**Depalletizing robot arm with vacuum gripper: product brief**

**Who needs it**
- Distribution halls that unload mixed pallets by hand, which is heavy, repetitive work.
- We sell through dealers who build the cells. Their fitters install and service the arm, and must be able to renew wearing parts on site.

**What it is**
- A six-axis robot arm on its own floor stand, with a vacuum gripper for cartons.
- 1,000 a year.

**Performance**
- Payload: 180 kg at the tool flange, gripper included.
- Reach: 2.7 m from the vertical turning axis to the wrist centre.
- Speed: at least 100°/s on the three main axes and 155°/s on the wrist axes.
- Pallets and conveyors may stand anywhere round the arm, so there may be no blind sector.
- Lowest pick: carton tops 300 mm above the floor.
- Continuous picking. The heaviest pose must stay within continuous ratings.

**Cartons**
- Up to 40 kg at 400 × 400 mm and larger, held with at least three times their weight.
- Smaller, lighter cartons cover only part of the gripper and must still be held.
- Suction on the board: 0.4 bar below the outside air.

**Limits**
- Floor space: 1.4 × 1.5 m.
- Mass of arm, stand and gripper: 2,300 kg.
- If control fails at full speed with full payload, each main axis must be stopped mechanically.

**Fits and surroundings**
- The arm's mounting face is 1,550 mm above the floor, to work over existing conveyors.
- Tool flange: ISO 9409-1-125-6-M10.
- Concrete floor; dry indoor hall with cardboard dust.
- Control cabinet (three-phase 400 V) and compressed air belong to the cell.
- Dealers need at least 20 signal cores and one air line near the elbow.

# The design

**What 180 kg at full reach asks**

The payload weighs 1,770 N. With the shoulder leaning 76° and the wrist straight, the flange is 2.57 m from the shoulder axis, so the payload alone asks 1,770 × 2.57 = 4.5 kN m. With the arm's own weight I estimate 9.8 kN m. The shoulder decides most of the design.

The links are 325 mm from the turning axis to the shoulder, 1,075 mm to the elbow, 225 mm up and 1,282 mm forward to the wrist centre. That reaches 325 + 1,043 + 1,302 = 2,670 mm.

**Relieving the shoulder**

| Option | At the limit | Result |
|---|---|---|
| Drive alone | 9,800 N m against a reducer rated 7,000 | Too small |
| Counterweight 0.5 m behind the axis | 3,450 / (9.81 × 0.5) = 703 kg | Breaks the mass limit |
| Spring balancer | 16.2 kN × 0.213 m = 3,450 N m | Chosen |

Four nested springs, 51 N/mm together, sit in a can behind the shoulder and pull on a pin on the lower arm. Upright, the line of pull passes 17 mm from the axis and hardly acts. The pull's lever grows as the arm leans.

**Where the wrist motors go**

Three 7.5 kg motors at the wrist would sit about 1.25 m further out and add 22.5 × 9.81 × 1.25 = 276 N m. The shoulder drive already carries 6,430 N m at 60°, and 6,710 exceeds its 6,580. So the motors sit above the elbow and drive three nested shafts through the forearm. Spur pairs of 30:58, 35:53 and 40:48 teeth connect them, and mitre gears turn the last two drives inside the wrist.

**Torque, axis by axis**

Drive torque is motor torque × ratio × 0.8; for the shoulder, 35 × 235 × 0.8 = 6,580 N m. The twist axis is rated lower than that sum, at 618 N m where it gives 664.

| Axis | Static need, N m | Drive rated / peak | Reducer rated / starting | °/s |
|---|---|---|---|---|
| Turn | none | 4,700 / 11,800 | supplier to confirm | 102 |
| Shoulder | 6,560 (estimate, at −60°) | 6,580 / 16,400 | 7,000 / 17,500 | 115 |
| Elbow | 4,350 (estimate) | 4,750 / 11,900 | 4,900 / 12,250 | 125 |
| Roll | 1,770 × 0.225 = 400, load at the flange | 1,000 / 2,700 | supplier to confirm | 182 |
| Bend | 400, load at the flange | 1,000 / 2,700 | supplier to confirm | 175 |
| Twist | depends on offset | 618 / 1,700 | supplier to confirm | 265 |

Roll and bend can hold 180 kg at 1,000 / 1,770 = 0.56 m from their axes, less what the wrist's own weight takes. The twist axis holds 180 kg at an offset of 618 / 1,770 = 0.35 m. All reducers are bought cycloidal units with their own main bearings. The shoulder's case is held by 32 M12 on a 374 mm circle: 32 × 55 kN × 0.15 × 0.187 m = 49 kN m by friction, three times the drive's peak.

**A full turn, and a stop for it**

A fixed stop and a dog, each 40 mm wide at a radius of 263 mm, would block 80 / 263 rad = 17°. Instead, the turret's dog pushes a slider along a slot in the base, and the stop comes at 182° each way. A mild-steel cup on the slider then folds up. The cup should take 130 kN × 63 mm = 8.2 kJ. At 125°/s and full reach I estimate 7.4 kJ with the drive's power cut, and a failed control may drive on, which adds 11.8 kN m × 63 / 263 = 2.8 kJ: too much. So a limit set in the drive itself, not in the controller, holds the turn to 102°/s, which leaves 7.4 × (102 / 125)² + 2.8 = 7.7 kJ. The drives stand in the cell's cabinet, so the dealer has to set this limit, and check it before the arm first runs at speed: at 125°/s the cup would meet 10.2 kJ. Dog and slider still need a check against the cup's force. Shoulder and elbow have similar cups on cast dogs, half as long. At the shoulder the payload's speed brings ½ × 180 kg × (5.16 m/s)² = 2.4 kJ, and drive and unbalanced weight (16.4 + 9.8 − 3.45) kN m × 31 / 213 = 3.3 kJ. That is 5.7 kJ before the arm's own speed, against about 160 kN × 31 mm = 5.0 kJ: this cup must be stronger, and its dog and lug checked against the force. The elbow's cups are to be checked likewise. The cups are renewed after a crash, and the dogs, lugs and reducers inspected.

**Cables through the turning axis**

The harness runs through the hollow first axis. Clamped in the base and on the turret only, it would twist 180° over less than 0.9 m, or more than 200° a metre; its thickest cables bear 144. A post inside the pedestal holds it 600 mm below the base, which gives 1,370 mm and 131° a metre. It then loops past the shoulder, follows the lower arm and crosses the elbow in one open coil. It brings 23 user cores and an air line to the elbow casing.

The ejector sits on the turret, so no wire crosses the wrist. Only the vacuum hose does, outside the arm, sliding through three rings.

**Holding cartons of any size**

The foam has 36 openings of 36 mm. At 0.4 bar they pull 36 × 1,018 mm² × 0.04 N/mm² = 1,466 N. With plain open holes, a small carton would leave leaks that spoil the vacuum. So each opening has an 8 mm acetal ball that the rush of air lifts against its outlet. A 0.8 mm bleed hole lets the ball drop once the opening is covered.

**Stand**

The pedestal is a welded box of 1,240 × 1,320 mm round four 120 × 120 × 6 mm columns. Its walls are only 3 mm thick: the turn's stop, at 130 kN × 263 mm, shears the closed ones at 34.2 × 10⁶ / (2 × 1,213 × 1,293 × 3) = 3.6 MPa, and they buckle at about 8. The rear wall, weakened by its hatch, is yet to be worked out. Eight M20 anchors are to hold it, reached through that hatch; their pull on the concrete in a crash must be calculated before release.

**Materials and processes at 1,000 a year**

| Pieces | Material | Process and what it asks |
|---|---|---|
| Base, turret, lower arm, balancer can and lid, wrist body, housing and cheek | Ductile iron | Sand casting: draft of 1° or more, 3 mm stock on machined faces, cores for the rooms |
| Elbow casing, forearm, wrist cover, gripper housing | Aluminium A356 | Sand casting; casing and forearm heat treated to T6 |
| Pedestal | S235 | Cut and welded; top faced and drilled afterwards |
| Spur gears | 16MnCr5 | Hobbed and case hardened |
| Outer and middle shafts | C45 | Splines hobbed; running surfaces hardened and ground |
| Balancer rod | C45 | Ground, hard chromed |
| Springs | Spring steel | Coiled, ends ground |
| Gripper discs, posts, plate | 6061-T6 | Turned or cut, anodised |
| Valve plate, tube liner | Acetal | Machined |

The forearm is aluminium because of the shoulder. Its tube, 128 mm outside and 106 inside, would be at least 13 kg heavier in iron. That adds 200 N m at 60°, again over the drive's rating. In aluminium the payload bends it at 1,770 N × 0.97 m / 109,000 mm³ = 16 MPa. Even the elbow drive's whole peak would make 11,900 N m / 109,000 mm³ = 109 MPa, below the alloy's yield of about 165; fatigue from starts and stops still needs its own sum.

**Assembly and service**

1. Weld and machine the pedestal; bolt on the base, first reducer and turret.
2. Fit the shoulder drive, lower arm and balancer. The balancer is closed in a press, and a jack screw pushes its rod out for pinning.
3. Bolt on the elbow casing. Forearm and wrist are built and shimmed on a bench, then slid in as one unit.
4. Lay the harness, close clamps and hatch, and fit gripper and hose.

The foam peels off. Sliding splines and keys let the shafts' spur wheels come off cold when the forearm's shaft seals are changed.

**Check against the brief**

| Target | Verdict |
|---|---|
| 180 kg, continuous | To be tested: shoulder at 6,560 of 6,580 N m, on estimated weights and with the load centred at the flange. A load centred further out must be lighter. Starts and stops come on top, so the effective torque of a picking cycle has to be worked out for shoulder and elbow |
| Reach 2.7 m | Missed by 30 mm. A forearm 30 mm longer adds 53 N m, which the shoulder lacks at −60°, and swings the gripper lower beside the pedestal. So the turret must carry shoulder and balancer 30 mm further forward, which leaves the shoulder's load as it is |
| 100 and 155°/s | Met: 102 and 175 at the slowest axes, motors below 4,600 of 5,000 rpm |
| No blind sector | Met: ±180° |
| Pick at 300 mm | Missed: 2,460 − 1,302 − 225 − 405 = 528 mm. The gripper's posts must grow by 230 mm, and more to cover a whole pallet. But with 250 mm more, a carton held straight down 1.6 m out strikes the pedestal's top when the wrist bends 40° inward. So the room between stand and pallet has to be worked out, and the wrist's load with it. Until then low layers need a pallet lift |
| Three times carton weight | 3.7 times at 40 kg; the vacuum reached is to be tested |
| Part-covered gripper | To be tested |
| Floor space | Met: 1,240 × 1,320 mm |
| 2,300 kg | To be weighed: budget 1,845 kg, estimate from the pieces about 2,060 |
| Mechanical stops | Missed at the shoulder (5.0 of more than 5.7 kJ) and at the elbow's lower end; else to be tested by crushing cups. The turn's should take 8.2 kJ, and 7.7 are needed |
| Mounting height | Missed by the thickness of the grout: 15 + 1,508 + 27 = 1,550 mm count from its top, so walls and columns must be that much shorter |
| Tool flange | Met: six M10 and a 10 mm pin hole on 125 mm, pilot 80 mm |
| Cardboard dust | To be tested: seals and gaskets keep it from the gears, but the valves' bleed holes lie before the ejector's filter and may clog. How often they need cleaning must be found |
| Wearing parts renewed on site | To be tested: foam, stop cups and the forearm's shaft seals are made to come off without heat. The balancer's rod bushes come out only once its springs are let off in a press, so on site it must be changed whole |
| 20 cores and air | Met: 23 and one line |

Other weak spots: near the lower end of the elbow's range the wrist can meet the turret, so the controller ends that move early, and keeps the gripper clear of lower arm and pedestal. If control fails it can't, so the elbow's lower stop must come sooner; the near reach lost has to be worked out. With the hose fitted, roll and twist are kept within half a turn.

The model that follows has neither the shoulder further forward, nor the longer gripper posts, nor the stronger shoulder cups, nor the elbow's earlier lower stop, nor the pedestal shortened for its grout. Before release all five must be drawn, all dogs, lugs and the slider checked, the shoulder's and the wrist's loads added up again, and the cups crushed.

design.py (build123d, millimetres) builds the pieces and their assembly, and ends with product, the parts list, where each made piece names the folder of its shop programs. Its other words: bodies: what moves as one, the first standing still; joins: how the copies of a body hold; joints: a tree, each at 0 in the pose drawn; stops: copies that meet at the end of a range; loops: pins that close a linkage; couples: gears, screws, belts and cables; followers: pushed along until they touch; springs: their two ends; order: each copy with the way it comes from, and how far; show: about six seconds of the product at work; stands: false if it is held, hung or bolted down; mounted: what a wall, door or bench holds; pushed: stays until it is moved on; yearly: how many are made in a year; spec: the ratings, loads, sizes and flows of such a product; drives: what moves each axis; tools: tool points with their payload; harnesses: wires and cables with their ends, holds and runs, cut to length. Part 1 of 5:

FILE: design.py
"""Six-axis depalletizing arm (180 kg, 2.7 m) with an area vacuum gripper, on its pedestal."""
import math
from bisect import bisect
from collections import defaultdict
from contextlib import contextmanager
from functools import cache
from itertools import accumulate
from typing import NamedTuple

from build123d import *


# ---------------------------------------------------------------- skeleton
# Each link is drawn with x forward, y to the left and z up, the lower arm upright and the forearm level.
PEDESTAL_H = 1550
SHOULDER_X, SHOULDER_Z = 325, 650
ARM_L = 1075
ELBOW_RISE = 225
FOREARM_L = 1282
FLANGE_X = 225
BASE_YAW = -142
POSE = {"J1": 0, "J2": 26, "J3": 35, "J4": 0, "J5": 29, "J6": 34}
LIMITS = {"J1": (-180, 180), "J2": (-60, 76), "J3": (-90, 86), "J4": (-360, 360), "J5": (-130, 130), "J6": (-360, 360)}

STOCK = 3  # machining allowance on castings
DRAFT = 1
SLIP = 0.04  # comes off spigots and running pins
TIGHT = 0.03  # goes on pressed shafts
SEAT = 0.02  # interference of bearing rings in housings (N7) and on bosses (m6)
PITCH = {3: 0.5, 4: 0.7, 5: 0.8, 6: 1, 8: 1.25, 10: 1.5, 12: 1.75, 16: 2, 20: 2.5, 30: 2}
CORE_HOLE = {3: 2.5, 4: 3.3, 5: 4.2, 6: 5, 8: 6.8, 10: 8.5, 12: 10.2, 16: 14, 20: 17.5, 30: 28}
CLEAR_HOLE = {3: 3.4, 4: 4.5, 5: 5.5, 6: 6.6, 8: 9, 10: 11, 12: 13.5, 16: 17.5, 20: 22}
HEAD = {3: (5.5, 2.5), 4: (7, 3), 5: (8.5, 4), 6: (10, 5), 8: (13, 6), 10: (16, 8), 12: (18, 10), 16: (24, 14), 20: (30, 17)}
SINK = {5: 10, 6: 11, 8: 15, 10: 17.5, 12: 20, 16: 28, 20: 40}
UP = (Align.CENTER, Align.CENTER, Align.MIN)


# ---------------------------------------------------------------- planes, sketches and features
def on_x(x, y=0, z=0, way=1):
    return Plane((x, y, z), x_dir=(0, 1, 0), z_dir=(way, 0, 0))


def on_y(y, x=0, z=0, way=1):
    return Plane((x, y, z), x_dir=(1, 0, 0), z_dir=(0, way, 0))


def on_z(z, x=0, y=0, way=1):
    return Plane((x, y, z), x_dir=(1, 0, 0), z_dir=(0, 0, way))


def side(y):
    """The side view's plane, whose coordinates are x and z; it faces right."""
    return on_y(y, way=-1)


def polar(radius, angle):
    return radius * math.cos(math.radians(angle)), radius * math.sin(math.radians(angle))


def circle_of(count, diameter, start=0):
    return tuple(polar(diameter / 2, start + 360 * k / count) for k in range(count))


def grid_of(xs, ys):
    return tuple((x, y) for x in xs for y in ys)


def from_below(spots):
    return tuple((x, -y) for x, y in spots)


def outline(corners, plane=Plane.XY):
    """A polygon; a corner's third number is its radius."""
    with BuildSketch() as sketch:
        with BuildLine():
            Polyline([c[:2] for c in corners], close=True)
        make_face()
        for x, y, radius in (c for c in corners if len(c) == 3):
            fillet(sketch.vertices().sort_by_distance((x, y, 0))[0], radius)
    face = sketch.sketch.face()
    return plane * (face if face.normal_at().Z > 0 else -face)


def oblong(width, height, radius, plane=Plane.XY):
    return outline([(sx * width / 2, sy * height / 2, radius) for sx, sy in ((1, 1), (-1, 1), (-1, -1), (1, -1))], plane)


def spun(corners, plane=Plane.XY):
    """A section (radius, height) revolved about the plane's normal."""
    with BuildPart() as part:
        revolve(outline(corners, Plane.XZ), Axis.Z)
    return part.part if plane is Plane.XY else plane * part.part


def rod(d, start, end, plane=Plane.XY):
    return Solid.make_cylinder(d / 2, end - start, plane.offset(start))


def slab(face, height, draft=0, edge=0):
    """An extrusion with draft, its far edges rounded."""
    with BuildPart() as part:
        extrude(face, height, taper=draft)
        if edge:
            fillet(part.faces().sort_by(Axis((0, 0, 0), face.normal_at()))[-1].edges(), edge)
    return part.part


def parted(face, ahead, behind, edges=(0, 0)):
    """An outline in a casting's parting, extruded with draft to both sides."""
    with BuildPart() as part:
        add([slab(face, ahead, DRAFT, edges[0]), slab(-face, behind, DRAFT, edges[1])])
    return part.part


class Bore(NamedTuple):
    """A round seat below a finished face; of depth 0 it is that face. boss: a spigot left standing; over: stock above."""
    face: Plane
    d: float
    depth: float = 0
    fit: bool = False
    through: bool = False
    boss: float = 0
    over: float = STOCK + 1
    lead_in: bool = True

    def room(self):
        r, inner, lead = self.d / 2, self.boss / 2, 0.8
        wall = [(r, -lead), (r + lead, 0), (r + lead, 0.1), (r, 0.1)] if self.fit and self.lead_in and not inner else []
        spigot = [(inner - lead, self.over), (inner - lead, 0), (inner, -lead)] if self.fit and inner else [(inner, self.over)]
        return [spun([(inner, -self.depth), (r, -self.depth), *wall, (r, self.over), *spigot], self.face)]


class BackFace(NamedTuple):
    """The far side of a flange, faced for the screw heads from d_in outward."""
    face: Plane
    thickness: float
    d: float
    d_in: float

    def room(self):
        low = -self.thickness - 2 * STOCK
        return [spun([(self.d_in / 2, low), (self.d / 2 + 5, low), (self.d / 2 + 5, -self.thickness), (self.d_in / 2, -self.thickness)], self.face)]


class Flat(NamedTuple):
    """A rectangular milled face."""
    face: Plane
    width: float
    height: float
    over: float = STOCK + 1

    def room(self):
        return [self.face * Pos(-self.width / 2, -self.height / 2) * Solid.make_box(self.width, self.height, self.over)]


class Pocket(NamedTuple):
    """A milled slot with round corners, below a face; over: stock above."""
    face: Plane
    width: float
    height: float
    radius: float
    depth: float
    over: float = 1

    def room(self):
        return [slab(oblong(self.width, self.height, self.radius, self.face.offset(-self.depth)), self.depth + self.over)]


class Holes(NamedTuple):
    """A pattern of holes. thread: size and depth; sink: diameter and depth of a counterbore."""
    face: Plane
    spots: tuple
    d: float
    depth: float
    thread: tuple = ()
    sink: tuple = ()
    through: bool = False
    reamed: bool = False
    pitch: float = 0

    def room(self):
        d, depth = self.thread or self.sink or (self.d, self.depth)
        end, over = -self.depth - self.through, 2 if self.sink else 0.5
        steps = [(self.d / 2, end), (self.d / 2, -depth), (d / 2, -depth)] if depth < self.depth else [(d / 2, end)]
        hole = spun([(0, end), *steps, (d / 2, over), (0, over)])
        return [self.face * Pos(*spot) * hole for spot in self.spots]


def tapped(face, spots, size, engaged, through=False, pitch=0):
    core, pitch = (size - pitch, pitch) if pitch else (CORE_HOLE[size], PITCH[size])
    thread = engaged if through else math.ceil(engaged + 1.5 * pitch)
    return Holes(face, spots, core, thread if through else math.ceil(thread + 2.5 * pitch), (size, thread), through=through, pitch=pitch)


def drilled(face, spots, size, depth, sink=0):
    return Holes(face, spots, CLEAR_HOLE[size], depth, sink=(SINK[size], sink) if sink else (), through=True)


def machined(blank, cuts):
    with BuildPart() as part:
        add(blank)
        if cuts:
            add([room for cut in cuts for room in cut.room()], mode=Mode.SUBTRACT)
    return part.part


def casting(skin, rooms, cuts):
    with BuildPart() as part:
        add(skin)
        for room in rooms:
            add(room, mode=Mode.SUBTRACT)
    return machined(part.part, cuts)


class Turned(NamedTuple):
    """A turned piece along z from 0: its steps outside and inside as (diameter, up to z), every edge chamfered by lead."""
    outside: tuple
    inside: tuple = ()
    lead: float = 0.5
    cuts: tuple = ()

    @property
    def length(self):
        return self.outside[-1][1]

    def contour(self, steps, way):
        points, start = [], 0
        for k, (d, end) in enumerate(steps):
            r, eased = d / 2, d / 2 - way * self.lead
            proud = lambda other: not 0 <= other < len(steps) or way * (d - steps[other][0]) > 2 * self.lead
            points += [(eased, start), (r, start + self.lead)] if proud(k - 1) else [(r, start)]
            points += [(r, end - self.lead), (eased, end)] if proud(k + 1) else [(r, end)]
            start = end
        return points

    def solid(self):
        inner = self.contour(self.inside, -1) or [(0, 0), (0, self.length)]
        return machined(spun(self.contour(self.outside, 1) + inner[::-1]), self.cuts)


def blended(body, *bosses):
    """The body joined to each (boss, radius) by a fillet of that radius."""
    for boss, radius in bosses:
        with BuildPart() as part:
            add(body)
            add(boss)
            fillet(new_edges(body, boss, combined=part.part), radius)
        body = part.part
    return body


def section(z, x0, x1, y0, y1, power, mid):
    """A rounded-box outline at height z, widest at y = mid, from where both halves lean in by twice the draft."""
    x, half, edges = (x0 + x1) / 2, (x1 - x0) / 2, []
    for high in (y1 - mid, y0 - mid):
        lean = math.tan(math.radians(2 * DRAFT)) * abs(high)
        turns = [k * math.pi / 400 for k in range(401)]
        rise = [math.sin(t) ** (2 / power) if 0 < k < 400 else 0 for k, t in enumerate(turns)]
        fine = [Vector(x + (half - lean * r) * math.copysign(abs(math.cos(t)) ** (2 / power), math.cos(t)), mid + high * r, z) for t, r in zip(turns, rise)]
        run = [0, *accumulate((b - a).length for a, b in zip(fine, fine[1:]))]
        spots = [(bisect(run, s := run[-1] * k / 12) - 1, s) for k in range(1, 12)]
        points = [fine[0], *(fine[i] + (fine[i + 1] - fine[i]) * ((s - run[i]) / (run[i + 1] - run[i])) for i, s in spots), fine[-1]]
        ways = [Vector(-lean, way * high, 0).normalized() * (run[-1] / 12) for way in (1, -1)]
        edges.append(Edge.make_spline(points, ways, parameters=list(range(13)), scale=False))
    return Wire(edges)


def lofted(rows, mid, wall=0):
    """A smooth body along z through evenly spaced rows (z, x0, x1, y0, y1, fullness); with wall, the room inside it."""
    return Solid.make_loft([section(z, x0 + wall, x1 - wall, y0 + wall, y1 - wall, power, mid) for z, x0, x1, y0, y1, power in rows])


# ---------------------------------------------------------------- standard parts
def make_cap_screw(size, length):  # ISO 4762
    head, key = HEAD[size]
    with BuildPart() as part:
        add(spun([(0, -length), (size / 2 - 0.6, -length), (size / 2, 0.6 - length), (size / 2, 0), (head / 2, 0), (head / 2, 0.9 * size), (0.44 * head, size), (0, size)]))
        with BuildSketch(on_z(size)):
            RegularPolygon(key / 2, 6, major_radius=False)
        extrude(amount=-0.55 * size, mode=Mode.SUBTRACT)
    return part.part


def make_ring(bore, outside, width, lead=0.3):
    return Turned(((outside, width),), ((bore, width),), lead).solid()


def make_pin(d, length):
    return Turned(((d, length),), lead=d / 10).solid()


def make_stud(d, length):
    return spun([(0, -length), (d / 2 - 0.6, -length), (d / 2, 0.6 - length), (d / 2, 0), (0, 0)])


CENTRE = ((0, 0),)


# Every grease room has two ports, a reducer's on its two sides: new grease is pumped into one until it comes out of the other.
def grease_port(face, wall):  # M10x1, for a DIN 906 plug or a DIN 71412 nipple
    return tapped(face, CENTRE, 10, wall, True, pitch=1)


def grease_duct(face, d, length):
    """A plug's thread, and the narrower hole that leads on from it."""
    return tapped(face, CENTRE, 10, 8, pitch=1), Holes(face, CENTRE, d, length)


# Each axis has a dimple on both its links. They line up at zero, which gives the motor's turn; its encoder gives the rest
def zero_mark(face):
    return Holes(face.offset(1), CENTRE, 3, 4)


def on_rim(axis, radius, angle):
    return Plane(axis.location * Rot(0, 0, angle) * on_x(radius).location)


# Past each limit of J2 and J3 a dog on the arm meets a lug, both cast on. A mild-steel cup between them folds up, and is renewed
# The cups are to stop arm, rotor and payload from full speed. The shoulder's are still too weak for a drive that drives on, and the elbow's are to be checked.
# The elbow's have the thinner wall, as its lugs are of aluminium.
STOP_R, STOP_Y, STOP_OUT, OVERRUN, BUMPER_L, BUMPER_BORE, CUP_FLOOR = 213, 70, 230, 1, 50, 24, 4
CUP_HOLE = drilled(on_z(CUP_FLOOR), CENTRE, 6, CUP_FLOOR)


def crush_cup(outside, bore):
    length = outside[-1][1]
    return Turned(outside, cuts=(Bore(on_z(length), bore, length - CUP_FLOOR), CUP_HOLE))


BUMPER = crush_cup(((30.5, BUMPER_L - 4), (34, BUMPER_L)), BUMPER_BORE)
SHOULDER_BUMPER = crush_cup(((33.5, BUMPER_L),), BUMPER_BORE)


def lug_outline(angles, inner, plane):
    return outline([polar(inner, angles[0]), *((*polar(STOP_OUT, angle), 3) for angle in angles), polar(inner, angles[1])], plane)


def bumper_seat(z, angle, way, lean=0):
    """On a dog of the axis at height z. The cup's rim lies at that angle, and looks the way that it grows (1) or falls (-1)."""
    place = on_y(STOP_Y, 0, z).location * Rot(0, 0, angle) * on_y(-way * BUMPER_L, STOP_R, 0, way).location * Rot(-way * lean, 0, 0)
    return tapped(Plane(place), CENTRE, 6, 10)


def make_bumper():
    return BUMPER.solid()


def make_shoulder_bumper():
    return SHOULDER_BUMPER.solid()


def spot_faced(ports, over=3):
    return [cut for port in ports for cut in (Bore(port.face, 24, over=over), port)]


def weep_groove(motor_face, angle):
    """Drains the room between a lip seal and its motor, and shows a leak."""
    return Pocket(Plane(motor_face.location * Rot(0, 0, angle) * Pos(76, 0)), 52, 8, 3.5, 7.5)


def seal_seat(face, bore, cord):
    """A step at a bore's mouth, in which the mating flange squeezes an O-ring by a fifth."""
    return Bore(face, bore + 2.7 * cord, 0.8 * cord, over=1)


def make_face_seal(bore, cord):
    with BuildPart() as part:
        Torus((bore + cord) / 2, cord / 2)
    return part.part


TUBE_SEAL, J1_MOTOR_SEAL, WRIST_MOTOR_SEAL, FOREARM_SEAL, NECK_SEAL, PORT_SEAL = (90, 3), (114, 2), (95, 2), (150, 3), (84, 2), (52, 2)
BOLT_SEAL, THIN_GASKET, THIN_GASKET_SET = (18, 2), 1, 0.8


def make_grease_plug():  # DIN 906 M10x1
    with BuildPart() as part:
        add(make_stud(10, 8))
        with BuildSketch():
            RegularPolygon(2.5, 6, major_radius=False)
        extrude(amount=-5, mode=Mode.SUBTRACT)
    return part.part


BEARINGS = {"6002": (15, 32, 9), "6006": (30, 55, 13), "6009": (45, 75, 16), "6910": (50, 72, 12)}


def make_bearing_ring(code, outer):
    bore, outside, width = BEARINGS[code]
    split, ball = bore / 2 + 0.16 * (outside - bore), 0.06 * (outside - bore)
    if outer:
        gap, shield = split + 0.04, split + 3 * ball
        race = [(shield, width), (shield, width - 0.3), (gap, width - 0.3), (gap, 0.7 * width), (gap - ball, width / 2), (gap, 0.3 * width), (gap, 0.3), (shield, 0.3), (shield, 0)]
        return spun([(outside / 2 - 0.3, 0), (outside / 2, 0.3), (outside / 2, width - 0.3), (outside / 2 - 0.3, width), *race])
    return spun([(bore / 2, 0), (split, 0), (split, 0.3 * width), (split - ball, width / 2), (split, 0.7 * width), (split, width), (bore / 2, width)])


CIRCLIPS = {15: (14.3, 1, 2.2), 29: (27.6, 1.5, 3.4), 30: (29, 1.5, 2.3), 45: (42.5, 1.75, 4.7)}  # DIN 471, and the light WR30: groove, thickness, breadth
SHIMS, SHIM_T = {15: 21, 30: 42}, 1  # DIN 988 packs, made up in steps of 0.05 to the size that is measured


def make_circlip(d):
    groove, thickness, breadth = CIRCLIPS[d]
    with BuildPart() as part:
        with BuildSketch():
            Circle(groove / 2 + breadth)
            Circle(groove / 2, mode=Mode.SUBTRACT)
            with Locations((-d / 2, 0)):
                Rectangle(d, 2, mode=Mode.SUBTRACT)
        extrude(amount=thickness)
    return part.part


def make_shim(d):
    return make_ring(d + 0.1, SHIMS[d], SHIM_T, 0.05)


SEAL_WASHERS = {8: (8.7, 14, 1)}
LIP_SEALS = {90: (110, 12), 56: (72, 8), 50: (68, 8), 45: (62, 8), 30: (42, 7)}


def make_anchor_head():  # only what stands above the concrete is drawn
    with BuildPart() as part:
        add([rod(20, -FLOOR_T, 0), rod(37, 0, 3)])
        with BuildSketch(on_z(3)):
            RegularPolygon(15, 6, major_radius=False)
        extrude(amount=13)
    return part.part


def make_lip_seal(bore):  # DIN 3760 A
    outside, width = LIP_SEALS[bore]
    r, big = bore / 2, outside / 2
    return spun([(r + 1, 0), (big, 0), (big, width), (big - 1.5, width), (big - 1.5, 1.5), (r + 2.5, 1.5), (r + 2, width - 1), (r, width - 1), (r, width - 2)])


KEY_W, KEY_L, KEY_SEAT = 5, 14, 3  # DIN 6885 A 5x5x14; J5's hollow shaft takes this small size too, for its thin wall


def make_key():
    with BuildPart() as part:
        with BuildSketch():
            SlotOverall(KEY_L, KEY_W)
        extrude(amount=KEY_W)
    return part.part


def key_seat(d, z):
    """The floor of a keyway on the +x side of a shaft."""
    return Plane((d / 2 - KEY_SEAT, 0, z), x_dir=(0, 0, 1), z_dir=(1, 0, 0))


def with_keyways(shaft, seats):
    with BuildPart() as part:
        add(shaft)
        with BuildSketch(*seats):
            SlotOverall(KEY_L, KEY_W)
        extrude(amount=KEY_W, mode=Mode.SUBTRACT)
    return part.part


def end_thread(face):
    """For the M6 that clamps a gear on its shaft's end."""
    return tapped(face, CENTRE, 6, 14)


def keyway(width, reach, start, end):
    return Pos(0, -width / 2, start) * Solid.make_box(reach, width, end - start)


# ---------------------------------------------------------------- servomotors, flange face at z = 0, shaft to -z
class Motor(NamedTuple):
    square: float
    flange_t: float
    pilot: float
    bolt_circle: float
    bolt: int
    shaft: float
    shaft_l: float
    key: tuple  # width, reach from the axis
    stator_end: float
    brake_end: float
    encoder: tuple  # diameter, end
    socket: tuple  # x, y and z of the power socket's mouth; the encoder's is at -y
    socket_d: tuple
    brake_d: float = 0  # of a round brake housing

    @property
    def holes(self):
        return drilled(on_z(self.flange_t), circle_of(4, self.bolt_circle, 45), self.bolt, self.flange_t)


MAIN_MOTOR = Motor(180, 18, 114.3, 200, 12, 35, 79, (10, 20.5), 162, 212, (92, 250), (108, 25, 160), (28, 16))
SHOULDER_MOTOR = MAIN_MOTOR._replace(stator_end=182, brake_end=222, encoder=(76, 255), brake_d=130)
WRIST_MOTOR = Motor(110, 12, 95, 130, 8, 22, 58, (6, 13.5), 110, 165, (56, 185), (69, 18, 42), (22, 16))
SHOULDER_OF_SHAFT = 6


def motor_section(m, z):
    notch = m.bolt_circle / 2 * math.sqrt(0.5) - HEAD[m.bolt][0] / 2 - 4
    with BuildSketch() as sketch:
        Rectangle(m.square - 2, m.square - 2)
        with GridLocations(2 * notch + 60, 2 * notch + 60, 2, 2):
            RectangleRounded(60, 60, 11, mode=Mode.SUBTRACT)
        fillet(sketch.vertices().group_by(SortBy.DISTANCE)[-1], 5)
    return on_z(z) * sketch.sketch.face()


def rotor_section(m, gap):
    r, drum = m.shaft / 2 + 3 + gap, m.square / 4 + gap
    return [(r, -SHOULDER_OF_SHAFT), (r, 25 - gap), (drum, 25 - gap), (drum, m.stator_end - 20 + gap), (r, m.stator_end - 20 + gap), (r, m.brake_end + 8 + gap), (0, m.brake_end + 8 + gap)]


def rotor_room(m):
    return spun([(0, -SHOULDER_OF_SHAFT), *rotor_section(m, 0.1)])


def make_motor_stator(m):
    x, y, z = m.socket
    with BuildPart() as part:
        with BuildSketch():
            Rectangle(m.square, m.square)
            Circle(m.bolt_circle / 2 + m.bolt + 2, mode=Mode.INTERSECT)
        extrude(amount=m.flange_t)
        extrude(motor_section(m, m.flange_t), m.stator_end - m.flange_t)
        r = (m.pilot - SLIP) / 2
        add(spun([(0, -5), (r - 0.8, -5), (r, -4.2), (r, 0), (0, 0)]))
        for way, d in zip((1, -1), m.socket_d):
            with Locations((x - 12, way * y, z - 15)):
                Box(24, d - 2, 12)
            add(rod(d, z - 22, z, on_z(0, x, way * y)))
        add([rotor_room(m), *m.holes.room()], mode=Mode.SUBTRACT)
    return part.part


def make_motor_rotor(m):
    r = (m.shaft - SLIP / 2) / 2
    with BuildPart() as part:
        add(spun([(0, -m.shaft_l), (r - 1, -m.shaft_l), (r, 1 - m.shaft_l), (r, -SHOULDER_OF_SHAFT), *rotor_section(m, 0)]))
        add(keyway(m.key[0] - SLIP, m.key[1], 5 - m.shaft_l, -14))
        add(rod(8, -m.shaft_l, 22 - m.shaft_l), mode=Mode.SUBTRACT)
    return part.part


def make_motor_brake(m):
    with BuildPart() as part:
        face = on_z(m.stator_end) * Face(Wire.make_circle(m.brake_d / 2)) if m.brake_d else motor_section(m, m.stator_end)
        add(slab(face, m.brake_end - m.stator_end, edge=4))
        add(rotor_room(m), mode=Mode.SUBTRACT)
    return part.part


def make_motor_encoder(m):
    d, end = m.encoder
    with BuildPart() as part:
        add(spun([(0, m.brake_end), (d / 2 + 4, m.brake_end), (d / 2, end, 6), (0, end)]))
        add(rotor_room(m), mode=Mode.SUBTRACT)
    return part.part


# ---------------------------------------------------------------- cycloidal reducers, mounting face at z = 0, output to +z
class Reducer(NamedTuple):
    flange: float
    flange_t: float
    spigot: float
    spigot_h: float
    case_end: float
    carrier: float
    output: float
    out_z: float
    case_holes: Holes
    out_holes: Holes
    recess: tuple  # diameter and depth of the planets' room
    centre: float
    sun: float
    seal: tuple  # bore and cord of the O-ring in the output face


def clusters(diameter):
    return tuple(polar(diameter / 2, 4 + 120 * k + 16 * (n - 2.5)) for k in range(3) for n in range(6))


J1_BOLTS = tuple(polar(190, a) for a in (*range(42, 151, 12), *range(-86, -49, 12)))
J1_DOWELS = (polar(165, 96), polar(165, -68))  # with them J1's reversing torque does not rest on friction alone
J6_BOLTS = tuple(polar(71.5, way * a) for way in (1, -1) for a in range(30, 151, 24))  # clear of the side gears' room
# All screws are of class 12.9 and set with thread locker; friction at 0.15 carries each joint's peak torque.
REDUCERS = {
    "J1": Reducer(468, 38, 400, 24, 38, 360, 426, 80, drilled(on_z(38), circle_of(24, 447), 10, 38, 11), tapped(on_z(80), J1_BOLTS, 16, 27), (300, 26), 132, 140, (408, 3)),
    "J2": Reducer(395, 30, 353, 37, 86, 315, 315, 133, drilled(on_z(30), circle_of(32, 374), 12, 30), tapped(on_z(133), clusters(216), 16, 23), (180, 50), 90, 22, (184, 3)),
    "J3": Reducer(325, 30, 284, 45, 80, 252, 252, 93, drilled(on_z(30), circle_of(24, 305), 12, 30), tapped(on_z(93), clusters(216), 12, 21), (180, 28), 60, 22, (184, 3)),
    "J4": Reducer(186, 28, 150, 35, 28, 132, 132, 36, drilled(on_z(28), circle_of(12, 168), 8, 28, 9), tapped(on_z(36), circle_of(15, 116), 8, 15), (94, 12), 62, 48, (98, 2)),
    "J5": Reducer(200, 16, 160, 22, 27, 140, 140, 35, drilled(on_z(16), circle_of(12, 182), 8, 16), tapped(on_z(35), circle_of(15, 116), 8, 16), (94, 12), 48, 20, (98, 2)),
    "J6": Reducer(158, 45, 130, 24, 45, 116, 116, 51, drilled(on_z(45), J6_BOLTS, 6, 45, 7), tapped(on_z(51), circle_of(12, 100, 15), 8, 13), (72, 12), 24, 15, (80, 2)),
}
J1, J2, J3, J4, J5, J6 = REDUCERS.values()
# Shoulder and elbow: frame size, rated Nm, and Nm allowed in starting and stopping. Ratio, flange height and holes are to order
FRAME_SIZES = {"J2": ("RV-700N", 7000, 17500), "J3": ("RV-500N", 4900, 12250)}
CORD, O_RING_Z = 3, -8


def pilot(d):
    """The radius of a spigot for a bore of d; the larger ones need more play."""
    return (d - SLIP * (1 if d < 100 else 3 if d < 300 else 5)) / 2


def hub_bore(d):
    """The bore of a keyed hub that is shrunk on a shaft of d. Warmed to 170 C, it goes on with a thousandth of d to spare."""
    return d - d / 1500


def main_bearing(red):
    wall = round(red.carrier / 40)
    width = 2 * wall + 2
    return red.carrier - 2 * wall, red.carrier + 2 * wall, width, (4 - red.spigot_h, red.case_end - 4 - width)


def make_main_bearing(red):
    return make_ring(*main_bearing(red)[:3])


def make_reducer_case(red):
    r, bore = pilot(red.spigot), red.carrier / 2 + 0.5
    _, outside, width, heights = main_bearing(red)
    groove = [(r, O_RING_Z - 2), (red.spigot / 2 - 0.8 * CORD, O_RING_Z - 2), (red.spigot / 2 - 0.8 * CORD, O_RING_Z + 2), (r, O_RING_Z + 2)]
    nose = [(r, red.flange_t), (r, red.case_end)] if red.case_end > red.flange_t else []
    with BuildPart() as part:
        add(spun([(bore, -red.spigot_h), (r - 1, -red.spigot_h), (r, 2 - red.spigot_h), *groove, (r, 0), (red.flange / 2, 0),
                  (red.flange / 2, red.flange_t - 0.6), (red.flange / 2 - 0.6, red.flange_t), *nose, (bore, red.case_end)]))
        add([rod(outside, z, z + width) for z in heights] + red.case_holes.room(), mode=Mode.SUBTRACT)
    return part.part


def input_race(red, play=0):
    """The race on which a reducer's input runs in its carrier."""
    r, floor = red.centre / 2, red.out_z - red.recess[1]
    return spun([(r - 1, floor - 10 - play), (r + 2 + play, floor - 10 - play), (r + 2 + play, floor - 4 + play), (r - 1, floor - 4 + play)])


def make_reducer_carrier(red):
    r, out, floor = pilot(red.carrier), pilot(red.output), red.out_z - red.recess[1]
    bore, _, width, heights = main_bearing(red)
    races = [p for z in heights for p in ((r, z - 0.1), (bore / 2 - 0.1, z - 0.1), (bore / 2 - 0.1, z + width + 0.1), (r, z + width + 0.1))]
    brim = [(r, red.case_end + 2), (out, red.case_end + 2)] if out > r else []
    planet = (red.recess[0] - red.sun) / 2 - 3
    with BuildPart() as part:
        add(spun([(red.centre / 2, 1 - red.spigot_h), (r, 1 - red.spigot_h), *races, *brim, (out, red.out_z - 1), (out - 1, red.out_z),
                  (red.recess[0] / 2, red.out_z), (red.recess[0] / 2, floor), (red.centre / 2, floor)]))
        with Locations(on_z(floor)), PolarLocations(red.sun / 2 + planet / 2 + 0.1, 3):
            Cylinder(planet / 5, red.recess[1] * 0.75, align=UP)
            with Locations((0, 0, 2)):
                Cylinder(planet / 2, red.recess[1] / 2, align=UP)
        groove = seal_seat(on_z(red.out_z), *red.seal)._replace(boss=red.seal[0])
        add([input_race(red, 0.1), *red.out_holes.room(), *groove.room()], mode=Mode.SUBTRACT)
    return part.part


def make_j1_carrier():
    return machined(make_reducer_carrier(J1), (Holes(on_z(J1.out_z), J1_DOWELS, 12, 17),))


def make_o_ring(red):
    with BuildPart() as part:
        Torus(red.spigot / 2 - 0.3 * CORD, CORD / 2)
    return part.part


CENTRE_GEAR_SEAT = tapped(on_z(86), circle_of(6, 122), 6, 13)
MOTOR_BELOW = {"J2": 73, "J3": 80}  # from the reducer's mounting face to the motor's
INPUT_BELOW = 11  # from the output face to the input gear's end, where a seal washer keeps the grease out of its bore


def make_j1_input():
    r = (104 - SLIP) / 2
    with BuildPart() as part:
        add(spun([(47, 30), (65.9, 30), (65.9, 54.1), (70, 54.1), (70, 86), (r, 86), (r, 105), (r - 1, 106), (47, 106)]))
        add(input_race(J1))
        add(CENTRE_GEAR_SEAT.room(), mode=Mode.SUBTRACT)
    return part.part


def make_input_gear(joint):
    m, top = MAIN_MOTOR, REDUCERS[joint].out_z - INPUT_BELOW
    start, seat = SHOULDER_OF_SHAFT - MOTOR_BELOW[joint], m.shaft_l - MOTOR_BELOW[joint] + 0.5
    with BuildPart() as part:
        add(spun([(m.shaft / 2, start), (24, start), (25, start + 2), (25, seat + 8), (11, seat + 22), (11, top), (4.5, top), (4.5, seat), (m.shaft / 2, seat)]))
        add(keyway(m.key[0], m.key[1] + 0.3, start, seat), mode=Mode.SUBTRACT)
    return part.part


def make_j4_input():
    """Slips on the J4 shaft's spline, cold and with its reducer."""
    r, end = (SHAFT_D["J4"] + SLIP / 2) / 2, SHAFT_END["J4"] - J4_FACE_X + 0.5
    minor, shoulder = SPLINES["J4"].minor / 2, end - SPLINE_L - RUN_OUT
    with BuildPart() as part:
        add(spun([(r + 1, -38), (30.9, -38), (30.9, 23), (24, 23), (24, 33), (18, 33), (18, end), (minor, end), (minor, shoulder + 1), (r, shoulder), (r, -37)]))
        add(input_race(J4))
        extrude(outline(SPLINES["J4"].broached(), on_z(-38)), end + 38, mode=Mode.SUBTRACT)
    return part.part


def input_shoulder(mitre, apex):
    return mitre.back + SHIM_T - apex


def input_key_seat(mitre, apex):
    return key_seat(mitre.shaft, input_shoulder(mitre, apex) - 8.5)


def input_threads(mitre, apex):
    return [end_thread(on_z(mitre.stop + 0.5 - apex, way=-1))] * mitre.screwed


def make_input_shaft(red, mitre, apex):
    """The input shaft of a wrist reducer, with the keyed end that takes a mitre gear; apex: from there to the mounting face."""
    r, floor = red.centre / 2 - 0.1, red.out_z - red.recess[1]
    d, shoulder, end = mitre.shaft, input_shoulder(mitre, apex), mitre.stop + 0.5 - apex
    with BuildPart() as part:
        add(spun([(0, end), (d / 2 - 0.5, end), (d / 2, end + 0.5), (d / 2, shoulder), (r, shoulder), (r, floor), (red.sun / 2, floor), (red.sun / 2, floor + 9), (0, floor + 9)]))
        add(input_race(red))
    return with_keyways(machined(part.part, input_threads(mitre, apex)), [input_key_seat(mitre, apex)])


# ---------------------------------------------------------------- gears
BACKLASH = 0.15


# Sliding involute splines of 20 degrees. Behind each lies a groove for the hob, and the hub centres on the shaft beyond it
SPLINE_MODULE, SPLINE_L, RUN_OUT, HUB_SEAT = 0.8, 13, 9, 5


class ShaftSpline(NamedTuple):
    teeth: int
    circlip: int

    @property
    def tip(self):
        return SPLINE_MODULE * (self.teeth + 2)

    @property
    def minor(self):
        return SPLINE_MODULE * (self.teeth - 2)

    @property
    def groove(self):
        return SPLINE_MODULE * (self.teeth - 2.6)

    def broached(self):
        """The corners of the hub's hole."""
        flank = gap_flank(SPLINE_MODULE, self.teeth, 3, 0, 0.9)
        return [polar(r, (k + 0.5) * 360 / self.teeth + way * math.degrees(a)) for k in range(self.teeth) for way in (-1, 1) for r, a in flank[::way]]


SPLINES = {"J4": ShaftSpline(54, 45), "J5": ShaftSpline(35, 29)}  # under 10 MPa on the flanks at peak torque
CIRCLIP_LAND = 1.5


class Spur(NamedTuple):
    blank: Turned
    module: float
    teeth: int
    face: tuple  # from and to along z
    key: tuple = ()  # width, reach from the axis
    spline: ShaftSpline = None


def gap_flank(module, teeth, count, backlash=BACKLASH, root=1.25):
    """Radius and half angle of the gap between two 20 degree involute teeth, from the root to past the tip."""
    pitch = module * teeth / 2
    base = pitch * math.cos(math.radians(20))
    involute = lambda r: math.tan(a := math.acos(min(base / r, 1))) - a
    radii = [pitch + module * ((root + 1.1) * k / (count - 1) - root) for k in range(count)]
    return [(r, (math.pi * module / 2 + backlash) / (2 * pitch) + involute(r) - involute(pitch)) for r in radii]


def tooth_gaps(module, teeth, start, end, backlash=BACKLASH):
    flank = [(r * math.cos(a), r * math.sin(a)) for r, a in gap_flank(module, teeth, 6, backlash)]
    other = [(x, -y) for x, y in flank]
    with BuildSketch() as gap:
        with BuildLine():
            Spline(flank)
            Line(flank[-1], other[-1])
            Spline(other)
            Line(other[0], flank[0])
        make_face()
    return [Pos(0, 0, start) * Rot(0, 0, (k + 0.5) * 360 / teeth) * Solid.extrude(gap.sketch.face(), (0, 0, end - start)) for k in range(teeth)]


def make_spur(gear):
    with BuildPart() as part:
        add(gear.blank.solid())
        add(tooth_gaps(gear.module, gear.teeth, *gear.face), mode=Mode.SUBTRACT)
        if gear.key:
            add(keyway(*gear.key, 0, gear.blank.length), mode=Mode.SUBTRACT)
        if gear.spline:
            extrude(outline(gear.spline.broached()), gear.blank.length, mode=Mode.SUBTRACT)
    return part.part


def wrist_pinion(teeth, start):
    seat, end, tip = WRIST_MOTOR.shaft_l - SHOULDER_OF_SHAFT + 0.5, start + WHEEL_W, 2 * teeth + 4
    blank = Turned(((38, start), (tip, end)), ((22, seat), (30, end))) if end > seat else Turned(((38, start), (tip, end), (38, seat)), ((22, seat),))
    return Spur(blank, 2, teeth, (start, end), (6, 13.8))


def keyed_wheel(teeth, bore, width, hub=0, cuts=()):
    """hub: the length of a collar that bears on a 6002's inner ring."""
    outside = ((23, hub),) * bool(hub) + ((2 * teeth + 4, hub + width),)
    return Spur(Turned(outside, ((bore, hub + width),), cuts=cuts), 2, teeth, (hub, hub + width), (KEY_W, bore / 2 + 2.3))


def splined_wheel(joint):
    """Slides on up to the shoulder of its shaft's groove; a circlip in its dished back keeps it there."""
    spline, d, teeth, start = SPLINES[joint], SHAFT_D[joint], WHEEL_TEETH[joint], SHAFT_START[joint] - WHEEL_X[joint]
    shoulder, end = start + SPLINE_L + RUN_OUT, start + SPLINE_L + RUN_OUT + HUB_SEAT
    inside = ((d + 14, start + CIRCLIP_LAND + CIRCLIPS[spline.circlip][1]), (spline.minor, shoulder), (d + SLIP / 2, end))
    return Spur(Turned(((2 * teeth + 4, WHEEL_W), (d + 12, end)), inside, 0.3), 2, teeth, (0, WHEEL_W), spline=spline)


WRIST_MOTOR_X, WRIST_CENTRES, WHEEL_W = 118, 88, 18
WHEEL_TEETH = {"J4": 58, "J5": 53, "J6": 48}  # stepped, so that each pinion passes the wheels behind its own
WHEEL_X = {"J4": 189, "J5": 168, "J6": 144}
SHAFT_D = {"J4": 45, "J5": 30, "J6": 15}
PINIONS = {j: wrist_pinion(WRIST_CENTRES - WHEEL_TEETH[j], x - WRIST_MOTOR_X - SHOULDER_OF_SHAFT) for j, x in WHEEL_X.items()}
J6_WHEEL_HUB = 3
SHAFT_START = {"J4": WHEEL_X["J4"] + 8, "J5": WHEEL_X["J5"], "J6": WHEEL_X["J6"] - J6_WHEEL_HUB - BEARINGS["6002"][2]}
# The J6 wheel slides on its key, between a circlip and its bearing, under an end screw.
# To change a lip seal, a puller draws that bearing by two M6 in the wheel; all behind them comes off by hand.
PULLER_THREADS = tapped(on_z(J6_WHEEL_HUB + WHEEL_W), circle_of(2, 50, 90), 6, WHEEL_W, True)
WHEELS = {j: splined_wheel(j) for j in SPLINES} | {"J6": keyed_wheel(WHEEL_TEETH["J6"], SHAFT_D["J6"] + SLIP / 2, WHEEL_W, J6_WHEEL_HUB, (PULLER_THREADS,))}
SIDE_GEAR_W, SIDE_GEAR_HUB = 16, 8
PULLER_HOLES = Holes(on_z(SIDE_GEAR_HUB + SIDE_GEAR_W), circle_of(2, 50, 90), 12, SIDE_GEAR_W, through=True)
SIDE_GEAR = keyed_wheel(49, 15 + SLIP / 2, SIDE_GEAR_W, SIDE_GEAR_HUB, (PULLER_HOLES,))  # slides on its key; an end screw clamps it
SIDE_CENTRES = SIDE_GEAR.module * SIDE_GEAR.teeth
J1_PINION = Spur(Turned(((52, 69), (65, 93)), ((35, 73.5), (44, 93))), 2.5, 24, (69, 93), (10, 20.8))
CENTRE_GEAR_HOLES = drilled(on_z(22), CENTRE_GEAR_SEAT.spots, 6, 22)
CENTRE_GEAR = Spur(Turned(((265, 22),), ((104, 22),), 0.8, (CENTRE_GEAR_HOLES,)), 2.5, 104, (0, 22))
PINION_WASHER_T = 4


class Mitre(NamedTuple):
    module: float
    teeth: int
    toe: float  # from the apex to the front face
    back: float  # mounting distance
    hub: float
    shaft: float
    stop: float  # from the apex to the lip on which the shaft's end seats
    nose: tuple  # radius and height of each corner from that lip to the toe
    screwed: bool = False  # slides on its key, and an end screw through the lip clamps it against its shim


THRUST = (15, 28, 4)  # AXK1528 between two AS1528
# At J6's peak, 1370 N on 10.8 of face: flanks 1040 MPa, roots 260.
SMALL_MITRE = Mitre(2.5, 18, 16.5, 32, 25, 15, 16, ((3.3, 16), (3.3, 13.5), (12, 13.5)), True)
THRUST_SEAT = SMALL_MITRE.back + SHIM_T + THRUST[2]
# The large gear is dished round the small one, and its web takes that one's thrust bearing.
LARGE_MITRE = Mitre(2.5, 24, 25.5, 66, 44, 30, THRUST_SEAT + 2, ((8.5, THRUST_SEAT + 2), (8.5, THRUST_SEAT), (14.5, THRUST_SEAT), (14.5, 28), (19, 28)))


def make_mitre(g):
    """A straight mitre gear, its apex at the origin and its hub toward +z."""
    r, slant = g.module * g.teeth / 2, math.sqrt(0.5)
    tip, root = g.module * slant, 1.4 * g.module * slant
    inner, bore = g.toe / (r + root), g.shaft + SLIP / 2 if g.screwed else hub_bore(g.shaft)
    flank = gap_flank(g.module, g.teeth / slant, 5)
    heel = [Vector(v * math.cos(a) * slant, way * v * math.sin(a), 2 * r - v * math.cos(a) * slant) for way in (1, -1) for v, a in flank[::way]]
    gap = Solid.make_loft([Wire.make_polygon([p * f for p in heel]) for f in (inner - 0.1, 1.1)], ruled=True)
    with BuildPart() as part:
        add(spun([(bore / 2, g.stop), *g.nose, (inner * (r - root), g.toe), (inner * (r + tip), inner * (r - tip)), (r + tip, r - tip),
                  (r - root - 1, r + root + 1), (g.hub / 2, r + root + 1), (g.hub / 2, g.back), (bore / 2, g.back)]))
        add([Rot(0, 0, (k + 0.5) * 360 / g.teeth) * gap for k in range(g.teeth)], mode=Mode.SUBTRACT)
        add(keyway(KEY_W, bore / 2 + 2.3, 0, g.back), mode=Mode.SUBTRACT)
    return part.part


class Shaft(NamedTuple):
    d: float
    bore: float
    length: float
    keys: tuple
    circlips: tuple  # size and place of each
    seats: tuple  # the steps of its bore
    spline: ShaftSpline = None
    splined: tuple = ()  # the ends that have it
    hardened: tuple = ()  # from and to of the stretch on which lip seals and needles run

    @property
    def teeth(self):
        """From and to, of each spline."""
        return [sorted((end, abs(end - SPLINE_L))) for end in self.splined]

    @property
    def rounds(self):
        """Diameter, from and to of all that lies below the shaft's ground skin."""
        return [*((self.spline.tip, *span) for span in self.teeth),
                *((self.spline.groove, *sorted((abs(end - SPLINE_L), abs(end - SPLINE_L - RUN_OUT)))) for end in self.splined),
                *((CIRCLIPS[size][0], z - 0.05, z + CIRCLIPS[size][1] + 0.05) for size, z in self.circlips)]


# Three nested shafts, at x along the forearm
# J4's runs in a 6009 and in its reducer. J5's runs in J4's beside its wheel, and is located by two 6006 in the wrist.
# J6's runs in a floating 6002 beside its wheel, and in J5's a quarter of the way along and twice behind its mitre gear; a thrust bearing at each end of J5's locates it.
# With J5's it whirls at 5800 rpm, and turns at 3670 at most. At rated torque no gear is pushed aside by more than 0.05.
J4_FACE_X = 990
NEEDLES = {"TA1512": (15, 22, 12), "HK1516": (15, 21, 16), "HK3012": (30, 37, 12)}
J5_NEEDLE_DEPTH, MID_NEEDLE_DEPTH, BACK_NEEDLE_DEPTH, NOSE_NEEDLE_DEPTH = 36, 288, 84, 13  # from the nearer end of the tube round each
SHAFT_END = {"J4": J4_FACE_X - 10, "J5": FOREARM_L - LARGE_MITRE.stop, "J6": FOREARM_L - SMALL_MITRE.stop}
SLEEVE_X = -226  # the rear 6006, from the wrist centre


def make_needle_bearing(code):
    bore, outside, width = NEEDLES[code]
    return make_ring(bore + SLIP, outside + TIGHT, width)


def deep_seat(mouth, depth):
    """A seat that its bearing reaches through a wider bore."""
    _, outside, width = NEEDLES["HK1516"]
    return Holes(mouth, CENTRE, outside + 0.5, depth - width), Holes(mouth, CENTRE, outside, depth, reamed=True)


SHAFT_L = {joint: SHAFT_END[joint] - start for joint, start in SHAFT_START.items()}
J5_NOSE, J6_WHEEL_END = on_z(SHAFT_L["J5"]), WHEEL_X["J6"] + WHEEL_W - SHAFT_START["J6"]
J5_SEATS = (*deep_seat(on_z(0, way=-1), MID_NEEDLE_DEPTH), *deep_seat(J5_NOSE, BACK_NEEDLE_DEPTH), Holes(J5_NOSE, CENTRE, NEEDLES["TA1512"][1], NOSE_NEEDLE_DEPTH, reamed=True))
SLEEVE_CIRCLIP = 30, FOREARM_L + SLEEVE_X - SHIM_T - CIRCLIPS[30][1] - SHAFT_START["J5"]
SHAFTS = {
    "J4": Shaft(SHAFT_D["J4"], 35, SHAFT_L["J4"], (), ((SPLINES["J4"].circlip, CIRCLIP_LAND),), (Bore(on_z(0, way=-1), NEEDLES["HK3012"][1], J5_NEEDLE_DEPTH),),
                SPLINES["J4"], (0, SHAFT_L["J4"]), (42, 754)),
    "J5": Shaft(SHAFT_D["J5"], 19, SHAFT_L["J5"], (SHAFT_L["J5"] - 19.5,), ((SPLINES["J5"].circlip, CIRCLIP_LAND), SLEEVE_CIRCLIP), J5_SEATS,
                SPLINES["J5"], (0,), (46, 895)),
    "J6": Shaft(SHAFT_D["J6"], 0, SHAFT_L["J6"], (J6_WHEEL_END - WHEEL_W / 2, SHAFT_L["J6"] - 8.5), ((15, J6_WHEEL_END),), (end_thread(on_z(0, way=-1)), end_thread(on_z(SHAFT_L["J6"])))),
}


def make_shaft(s):
    with BuildPart() as part:
        Cylinder(s.d / 2, s.length, align=UP)
        chamfer(part.edges().filter_by(GeomType.CIRCLE), 0.4)
        if s.bore:
            Cylinder(s.bore / 2, s.length, align=UP, mode=Mode.SUBTRACT)
        for hole in (seat for seat in s.seats if isinstance(seat, Holes)):
            add(spun([(0, 0), (0, -0.3 * hole.d), (hole.d / 2 - 0.15, 0)], hole.face.offset(-hole.depth)), mode=Mode.SUBTRACT)  # the drill's point
        for d, start, end in s.rounds:
            add(spun([(d / 2, start), (s.d, start), (s.d, end), (d / 2, end)]), mode=Mode.SUBTRACT)
        for span in s.teeth:
            add(tooth_gaps(SPLINE_MODULE, s.spline.teeth, span[0] - 1, span[1] + 1, SLIP), mode=Mode.SUBTRACT)
    return with_keyways(machined(part.part, s.seats), [key_seat(s.d, z) for z in s.keys])


# Each cross shaft has a collar between its two 6002
CROSS_START, CROSS_BEARINGS, SIDE_GEAR_Y = SMALL_MITRE.stop + 0.5, (SMALL_MITRE.back + SHIM_T, 56), 65
CROSS_L = SIDE_GEAR_Y + SIDE_GEAR.blank.length - 0.5 - CROSS_START

CROSS_SHAFT = Turned(((15, CROSS_BEARINGS[0] + 9 - CROSS_START), (20, CROSS_BEARINGS[1] - CROSS_START), (15, CROSS_L)), lead=0.4,
                     cuts=(end_thread(on_z(0, way=-1)), end_thread(on_z(CROSS_L))))
CROSS_KEYS = (8, CROSS_L - 10)


# ---------------------------------------------------------------- base
BASE_FRONT, BASE_REAR, BASE_SIDE = 356, -416, 305
FOOT_H, BASE_H, BOX_H, J1_FACE_Z, DECK_Z = 32, 165, 222, 212, 185
PANEL_X, PANEL_Z = -410, 92
BASE_BOLTS = tuple((x, way * y) for x, y in ((318, 245), (258, 272), (-224, 268), (-266, 268)) for way in (1, -1))
BASE_DOWELS = ((230, 185), (-230, -185))
TOOLING_HOLES = drilled(on_z(FOOT_H), tuple((x, way * y) for x, y in ((300, 282), (-245, 237)) for way in (1, -1)), 8, FOOT_H)
PANEL_SIZE, WINDOW, PANEL_SCREWS = (520, 130, 6), (458, 88, 12), grid_of((-246, -123, 0, 123, 246), (-55, 55))
CLAMP_SCREWS, CLAMP_H, CLAMP_BORE, SMALL_CLAMP_BORE = ((0, -26), (0, 26)), 58, 42, 33.7
CLAMP_FEET = Holes(on_z(CLAMP_H / 2), ((0, -13), (0, 13)), CLEAR_HOLE[5], CLAMP_H / 2, sink=(SINK[5], CLAMP_H / 2 - 4), through=True)  # the lower half's own screws
BASE_CLAMP = tapped(on_z(88, -165, way=-1), CLAMP_SCREWS, 6, 12)
EARTH_HOLE = tapped(on_x(PANEL_X, 200, 185, -1), CENTRE, 8, 21, True)  # for the cell's earth lead, on bare metal
BASE_HOLES = drilled(on_z(FOOT_H), BASE_BOLTS, 20, FOOT_H, 2)
TUBE_HOLES = drilled(on_z(31), circle_of(4, 110, 45), 6, 6)
CABLE_TUBE = Turned(((90 - SLIP, 25), (126, 31), (90, 224)), ((80, 224),), 1.5, (TUBE_HOLES,))
TUBE_LINER = Turned(((80 + 3 * TIGHT, 140), (92, 148)), ((64, 148),), 2.5)  # the harness glides on it
# J1's stop: a dog under the turret pushes a slider along its milled slot, which leaves 182 degrees each way
# There a mild-steel cup on the slider meets the slot's end and folds up, which stops payload, arm and rotor from full speed at full reach.
# Slider and dog are of tempered 42CrMo4.
SLIDER_X, SLIDER_Z, SLIDER_W, SLOT_TOP = -270, 178, 48, BOX_H - STOCK
SLIDER_L, SLIDER_TRAVEL, SLIDER_PLAY = 100, 50, 0.5
SLIDER_H, NOSE_H, NOSE_T = SLOT_TOP - SLIDER_Z - SLIDER_PLAY, 68, 32
STOP_BUFFER = crush_cup(((33.5, 100),), 26)
BUFFER_SEATS = [tapped(on_y(way * SLIDER_L / 2, 0, 21, way), CENTRE, 6, 10) for way in (1, -1)]
SLIDER_SLOT = Pocket(on_z(SLOT_TOP, SLIDER_X), SLIDER_W, SLIDER_L + 2 * (STOP_BUFFER.length + SLIDER_TRAVEL), 8.5, SLOT_TOP - SLIDER_Z, STOCK + 1)
TROUGH = ((SLIDER_X, SLIDER_W + 30, SLIDER_SLOT.height + 40), (SLIDER_X - 14, 88, 240))  # round the slot, and under the keeper: middle, width, length
DOG_X, DOG_T, NOSE_W, DOG_H, DOG_BAR_H = 263, 25, 40, 56, 20
DOG_SCREWS, KEEPER_T = grid_of((-54, -32, 32, 54), (0,)), 15
DOG_HOLES = drilled(on_y(DOG_BAR_H, 0, DOG_T / 2), DOG_SCREWS, 12, DOG_BAR_H)
KEEPER_SEAT = tapped(on_z(SLOT_TOP, -307), grid_of((0,), range(-100, 101, 40)), 10, 20)
KEEPER_HOLES = drilled(on_z(KEEPER_T), KEEPER_SEAT.spots, 10, KEEPER_T)
J1_MARK_ANGLE = 205
# Threads for four M20 eye bolts of 1200 kg each, which come off once the arm stands
# With J1 at 100 degrees and the lower arm upright, the four legs of a lifting frame pass it by 30.
LIFTING_POINTS = [tapped(on_z(z, x, y), CENTRE, 20, 30) for x, y, z in ((318, 125, BASE_H + 2), (318, -125, BASE_H + 2), (-378, -256, BASE_H + 2), (-378, 256, BOX_H + 2))]
SLIDER_STEPS = (*(Pocket(on_z(NOSE_H, 0, way * (NOSE_W / 2 + 21)), SLIDER_W + 28, 42, 11, NOSE_H - SLIDER_H) for way in (1, -1)),
                Pocket(on_z(NOSE_H, (SLIDER_W - SLIDER_PLAY) / 2 - NOSE_T - 13), 26, NOSE_W + 28, 11, NOSE_H - SLIDER_H))


def make_stop_slider():
    with BuildPart() as part:
        Box(SLIDER_W - SLIDER_PLAY, SLIDER_L, NOSE_H, align=UP)
    return machined(part.part, (*SLIDER_STEPS, *BUFFER_SEATS))


def make_stop_buffer():
    return STOP_BUFFER.solid()


def make_stop_keeper():
    return plate(oblong(46, 226, 8, on_z(0, 4)), KEEPER_T, (KEEPER_HOLES,))


def make_stop_dog():
    half = [(68, 0), (68, DOG_BAR_H, 3), (NOSE_W / 2, DOG_BAR_H, 2), (NOSE_W / 2, DOG_H, 3)]
    return plate(outline(half + [(-c[0], *c[1:]) for c in half[::-1]]), DOG_T, (DOG_HOLES,))


def clamp_holes(*seats):
    return [holes for seat in seats for holes in (seat, tapped(seat.face, CLAMP_FEET.spots, 5, seat.depth if seat.through else 8, seat.through))]


def both_sides(half):
    return half + [(c[0], -c[1], *c[2:]) for c in half[::-1]]


@cache
def base_skin():
    with BuildPart() as part:
        plan = both_sides([(BASE_FRONT, 268, 30), (320, BASE_SIDE, 30), (-305, BASE_SIDE, 20), (BASE_REAR, 283, 8)])
        extrude(outline(plan, on_z(-STOCK)), BOX_H + STOCK, taper=DRAFT)
        top = on_z(BOX_H + 1, way=-1)
        deck = [(400, -340), (400, 340), (-450, 340), (-450, 15), (-172, -200, 10), (-172, -340)]
        extrude(outline(deck, top), BOX_H + 1 - BASE_H, taper=DRAFT, mode=Mode.SUBTRACT)
        for way in (1, -1):
            front = [(380, 130), (348, 178, 90), (300, 205, 60), (212, 232, 28), (212, 340), (380, 340)]
            rear = [(-182, 340), (-182, 222, 28), (-308, 222, 28), (-308, 340)]
            for pocket in (front, rear):
                extrude(outline([(c[0], way * c[1], *c[2:]) for c in pocket], top), BOX_H + 1 - FOOT_H, taper=DRAFT, mode=Mode.SUBTRACT)
        add(spun([(0, 150), (258, 150), (256, BASE_H + 3), (242, 185, 30), (240, J1_FACE_Z + STOCK), (0, J1_FACE_Z + STOCK)]))
        add(slab(oblong(90, 130, 16, on_z(BASE_H - 5, 275)), 18, 3, 3))
        add([slab(oblong(width, length, 16, on_z(BASE_H - 5, x)), BOX_H - BASE_H + 5, DRAFT) for x, width, length in TROUGH])
        add([spun([(0, -6), (26, -6), (24, STOCK), (0, STOCK)], eye.face) for eye in LIFTING_POINTS])
        moulded = oblong(SLIDER_W - 2 * STOCK, SLIDER_SLOT.height - 2 * STOCK, 8, on_z(BOX_H, SLIDER_X, way=-1))
        add(slab(moulded, SLIDER_SLOT.depth, DRAFT), mode=Mode.SUBTRACT)
    return part.part


@cache
def base_rooms():
    with BuildPart() as part:
        plan = both_sides([(341, 162, 30), (198, 220, 20), (198, 290, 20), (-168, 290, 20), (-168, 208, 20), (-322, 208, 20), (-322, 284, 14), (-392, 270, 14)])
        extrude(outline(plan, on_z(14)), 139)
        fillet(part.edges().group_by(Axis.Z)[-1] + part.edges().group_by(Axis.Z)[0], 8)
        add(slab(outline([(-390, 50, 8), (-188, 206, 6), (-324, 206, 20), (-324, 281, 14), (-390, 268, 14)], on_z(140)), 70, DRAFT, 6))
        add(spun([(0, -40), (232, -40), (235, 30), (0, 30)]))
        extrude(oblong(*WINDOW, on_x(-370, 0, PANEL_Z, -1)), 80)
        add(spun([(66, 150), (226, 150), (222, 170, 10), (68, 170, 6)]))
        add([slab(oblong(width, length, 12, on_z(145, x)), top - 145, 3, 5) for x, width, length, top in ((SLIDER_X, 56, 390, 166), (-264, 104, 216, 166), (264, 88, 106, 166))])
        for angle in (45, 90, 135, -45, -90, -135):
            rib = outline([(64, 215), (64, 156), (160, 125), (240, 10), (340, 10), (340, 215)], side(6))
            add(Rot(0, 0, angle) * slab(rib, 12), mode=Mode.SUBTRACT)
        add([slab(oblong(width, length, 16, on_z(166, x)), 60) for x, width, length in TROUGH], mode=Mode.SUBTRACT)
        add([spun([(0, -50), (21, -50, 6), (24, 0), (0, 0)], eye.face) for eye in LIFTING_POINTS], mode=Mode.SUBTRACT)
        for spot in BASE_DOWELS:
            add(rod(56, 10, 44, on_z(0, *spot)), mode=Mode.SUBTRACT)
        extrude(oblong(44, 84, 10, BASE_CLAMP.face.offset(-84)), 84 + STOCK, taper=2, mode=Mode.SUBTRACT)
    return [part.part, *(spun([(0, -10), (13, -10), (11, 7, 2), (0, 7)], on_z(0, *spot)) for spot in TOOLING_HOLES.spots)]


BASE_CUTS = (
    Flat(on_z(0, -30, way=-1), 790, 620, 6),
    Holes(on_z(0, way=-1), tuple((x, -y) for x, y in BASE_DOWELS), 20, 24, reamed=True),
    Bore(BASE_CLAMP.face, 100), *clamp_holes(BASE_CLAMP),
    Bore(on_z(J1_FACE_Z), 484, over=BOX_H - J1_FACE_Z + 1), Pocket(on_z(BOX_H, SLIDER_X - 10), 116, 246, 11, STOCK), SLIDER_SLOT,
    Bore(on_z(J1_FACE_Z), J1.spigot, J1_FACE_Z - DECK_Z, fit=True),
    Bore(on_z(DECK_Z), 90, 34, fit=True, through=True), seal_seat(on_z(DECK_Z), *TUBE_SEAL),
    tapped(on_z(J1_FACE_Z), J1.case_holes.spots, 10, 18),
    tapped(on_z(DECK_Z), TUBE_HOLES.spots, 6, 10),
    BASE_HOLES,
    KEEPER_SEAT, zero_mark(on_z(SLOT_TOP, *polar(268, J1_MARK_ANGLE))),
    *(Bore(eye.face, 54) for eye in LIFTING_POINTS), *LIFTING_POINTS,
    Flat(on_x(PANEL_X, 0, 110, -1), 590, 240, 6),
    tapped(on_x(PANEL_X, 0, PANEL_Z, -1), PANEL_SCREWS, 6, 11), EARTH_HOLE,
)


def make_base():
    return casting(base_skin(), base_rooms(), (*BASE_CUTS, TOOLING_HOLES))


# The connector panel and what it carries, on the plane of its inner face
PANEL_T, GASKET_T = 4, 2
POWER_AT, SOCKET_SCREWS = (-50, 0), grid_of((-65, 65), (-16, 16))  # bulkhead housing of size 24 B
ENCODER_AT, USER_AT, AIR_AT, BATTERY_AT, BOARD_AT = (76, 14), (-170, 20), ((-211, 22), (-211, -22)), (-150, -24), (165, 0)
PANEL_EARTHS = ((35, -30), (92, -34))  # on bare metal: inside for the connectors' frames and the screens, outside for the strap to the base
USER_SCREWS, BATTERY_SCREWS = circle_of(4, 42, 45), ((-36, 0), (36, 0))
BOARD_W, BOARD_H, BOARD_T, STANDOFF_H = 120, 70, 1.6, 10
BOARD_SCREWS = grid_of((-55, 55), (-30, 30))
LINK_NETS = ("+5V", "+5V", "GND", "GND", *(f"{joint}_D{wire}" for joint in POSE for wire in "PN"))


def encoder_nets(joint):
    return "+5V", "GND", f"{joint}_DP", f"{joint}_DN", "VBAT", "GND", "FG"


def shifted(spots, by):
    return tuple((x + by[0], y + by[1]) for x, y in spots)


PANEL_HOLES = drilled(on_z(PANEL_T), PANEL_SCREWS, 6, PANEL_T)
SMALL_SCREWS = (*shifted(USER_SCREWS, USER_AT), *shifted(USER_SCREWS, ENCODER_AT), *shifted(BATTERY_SCREWS, BATTERY_AT), *shifted(BOARD_SCREWS, BOARD_AT))
PANEL_THREADS = tuple(tapped(on_z(PANEL_T), spots, size, PANEL_T, True) for spots, size in ((SMALL_SCREWS, 3), (shifted(SOCKET_SCREWS, POWER_AT), 4), (PANEL_EARTHS, 6)))


def make_connector_panel():
    with BuildPart() as part:
        with BuildSketch():
            RectangleRounded(*PANEL_SIZE)
            with Locations(POWER_AT):
                RectangleRounded(112, 35, 2, mode=Mode.SUBTRACT)
            for spot, d in ((USER_AT, 29), (ENCODER_AT, 29), *((spot, 17) for spot in AIR_AT)):
                with Locations(spot):
                    Circle(d / 2, mode=Mode.SUBTRACT)
        extrude(amount=PANEL_T)
    return machined(part.part, (PANEL_HOLES, *PANEL_THREADS))
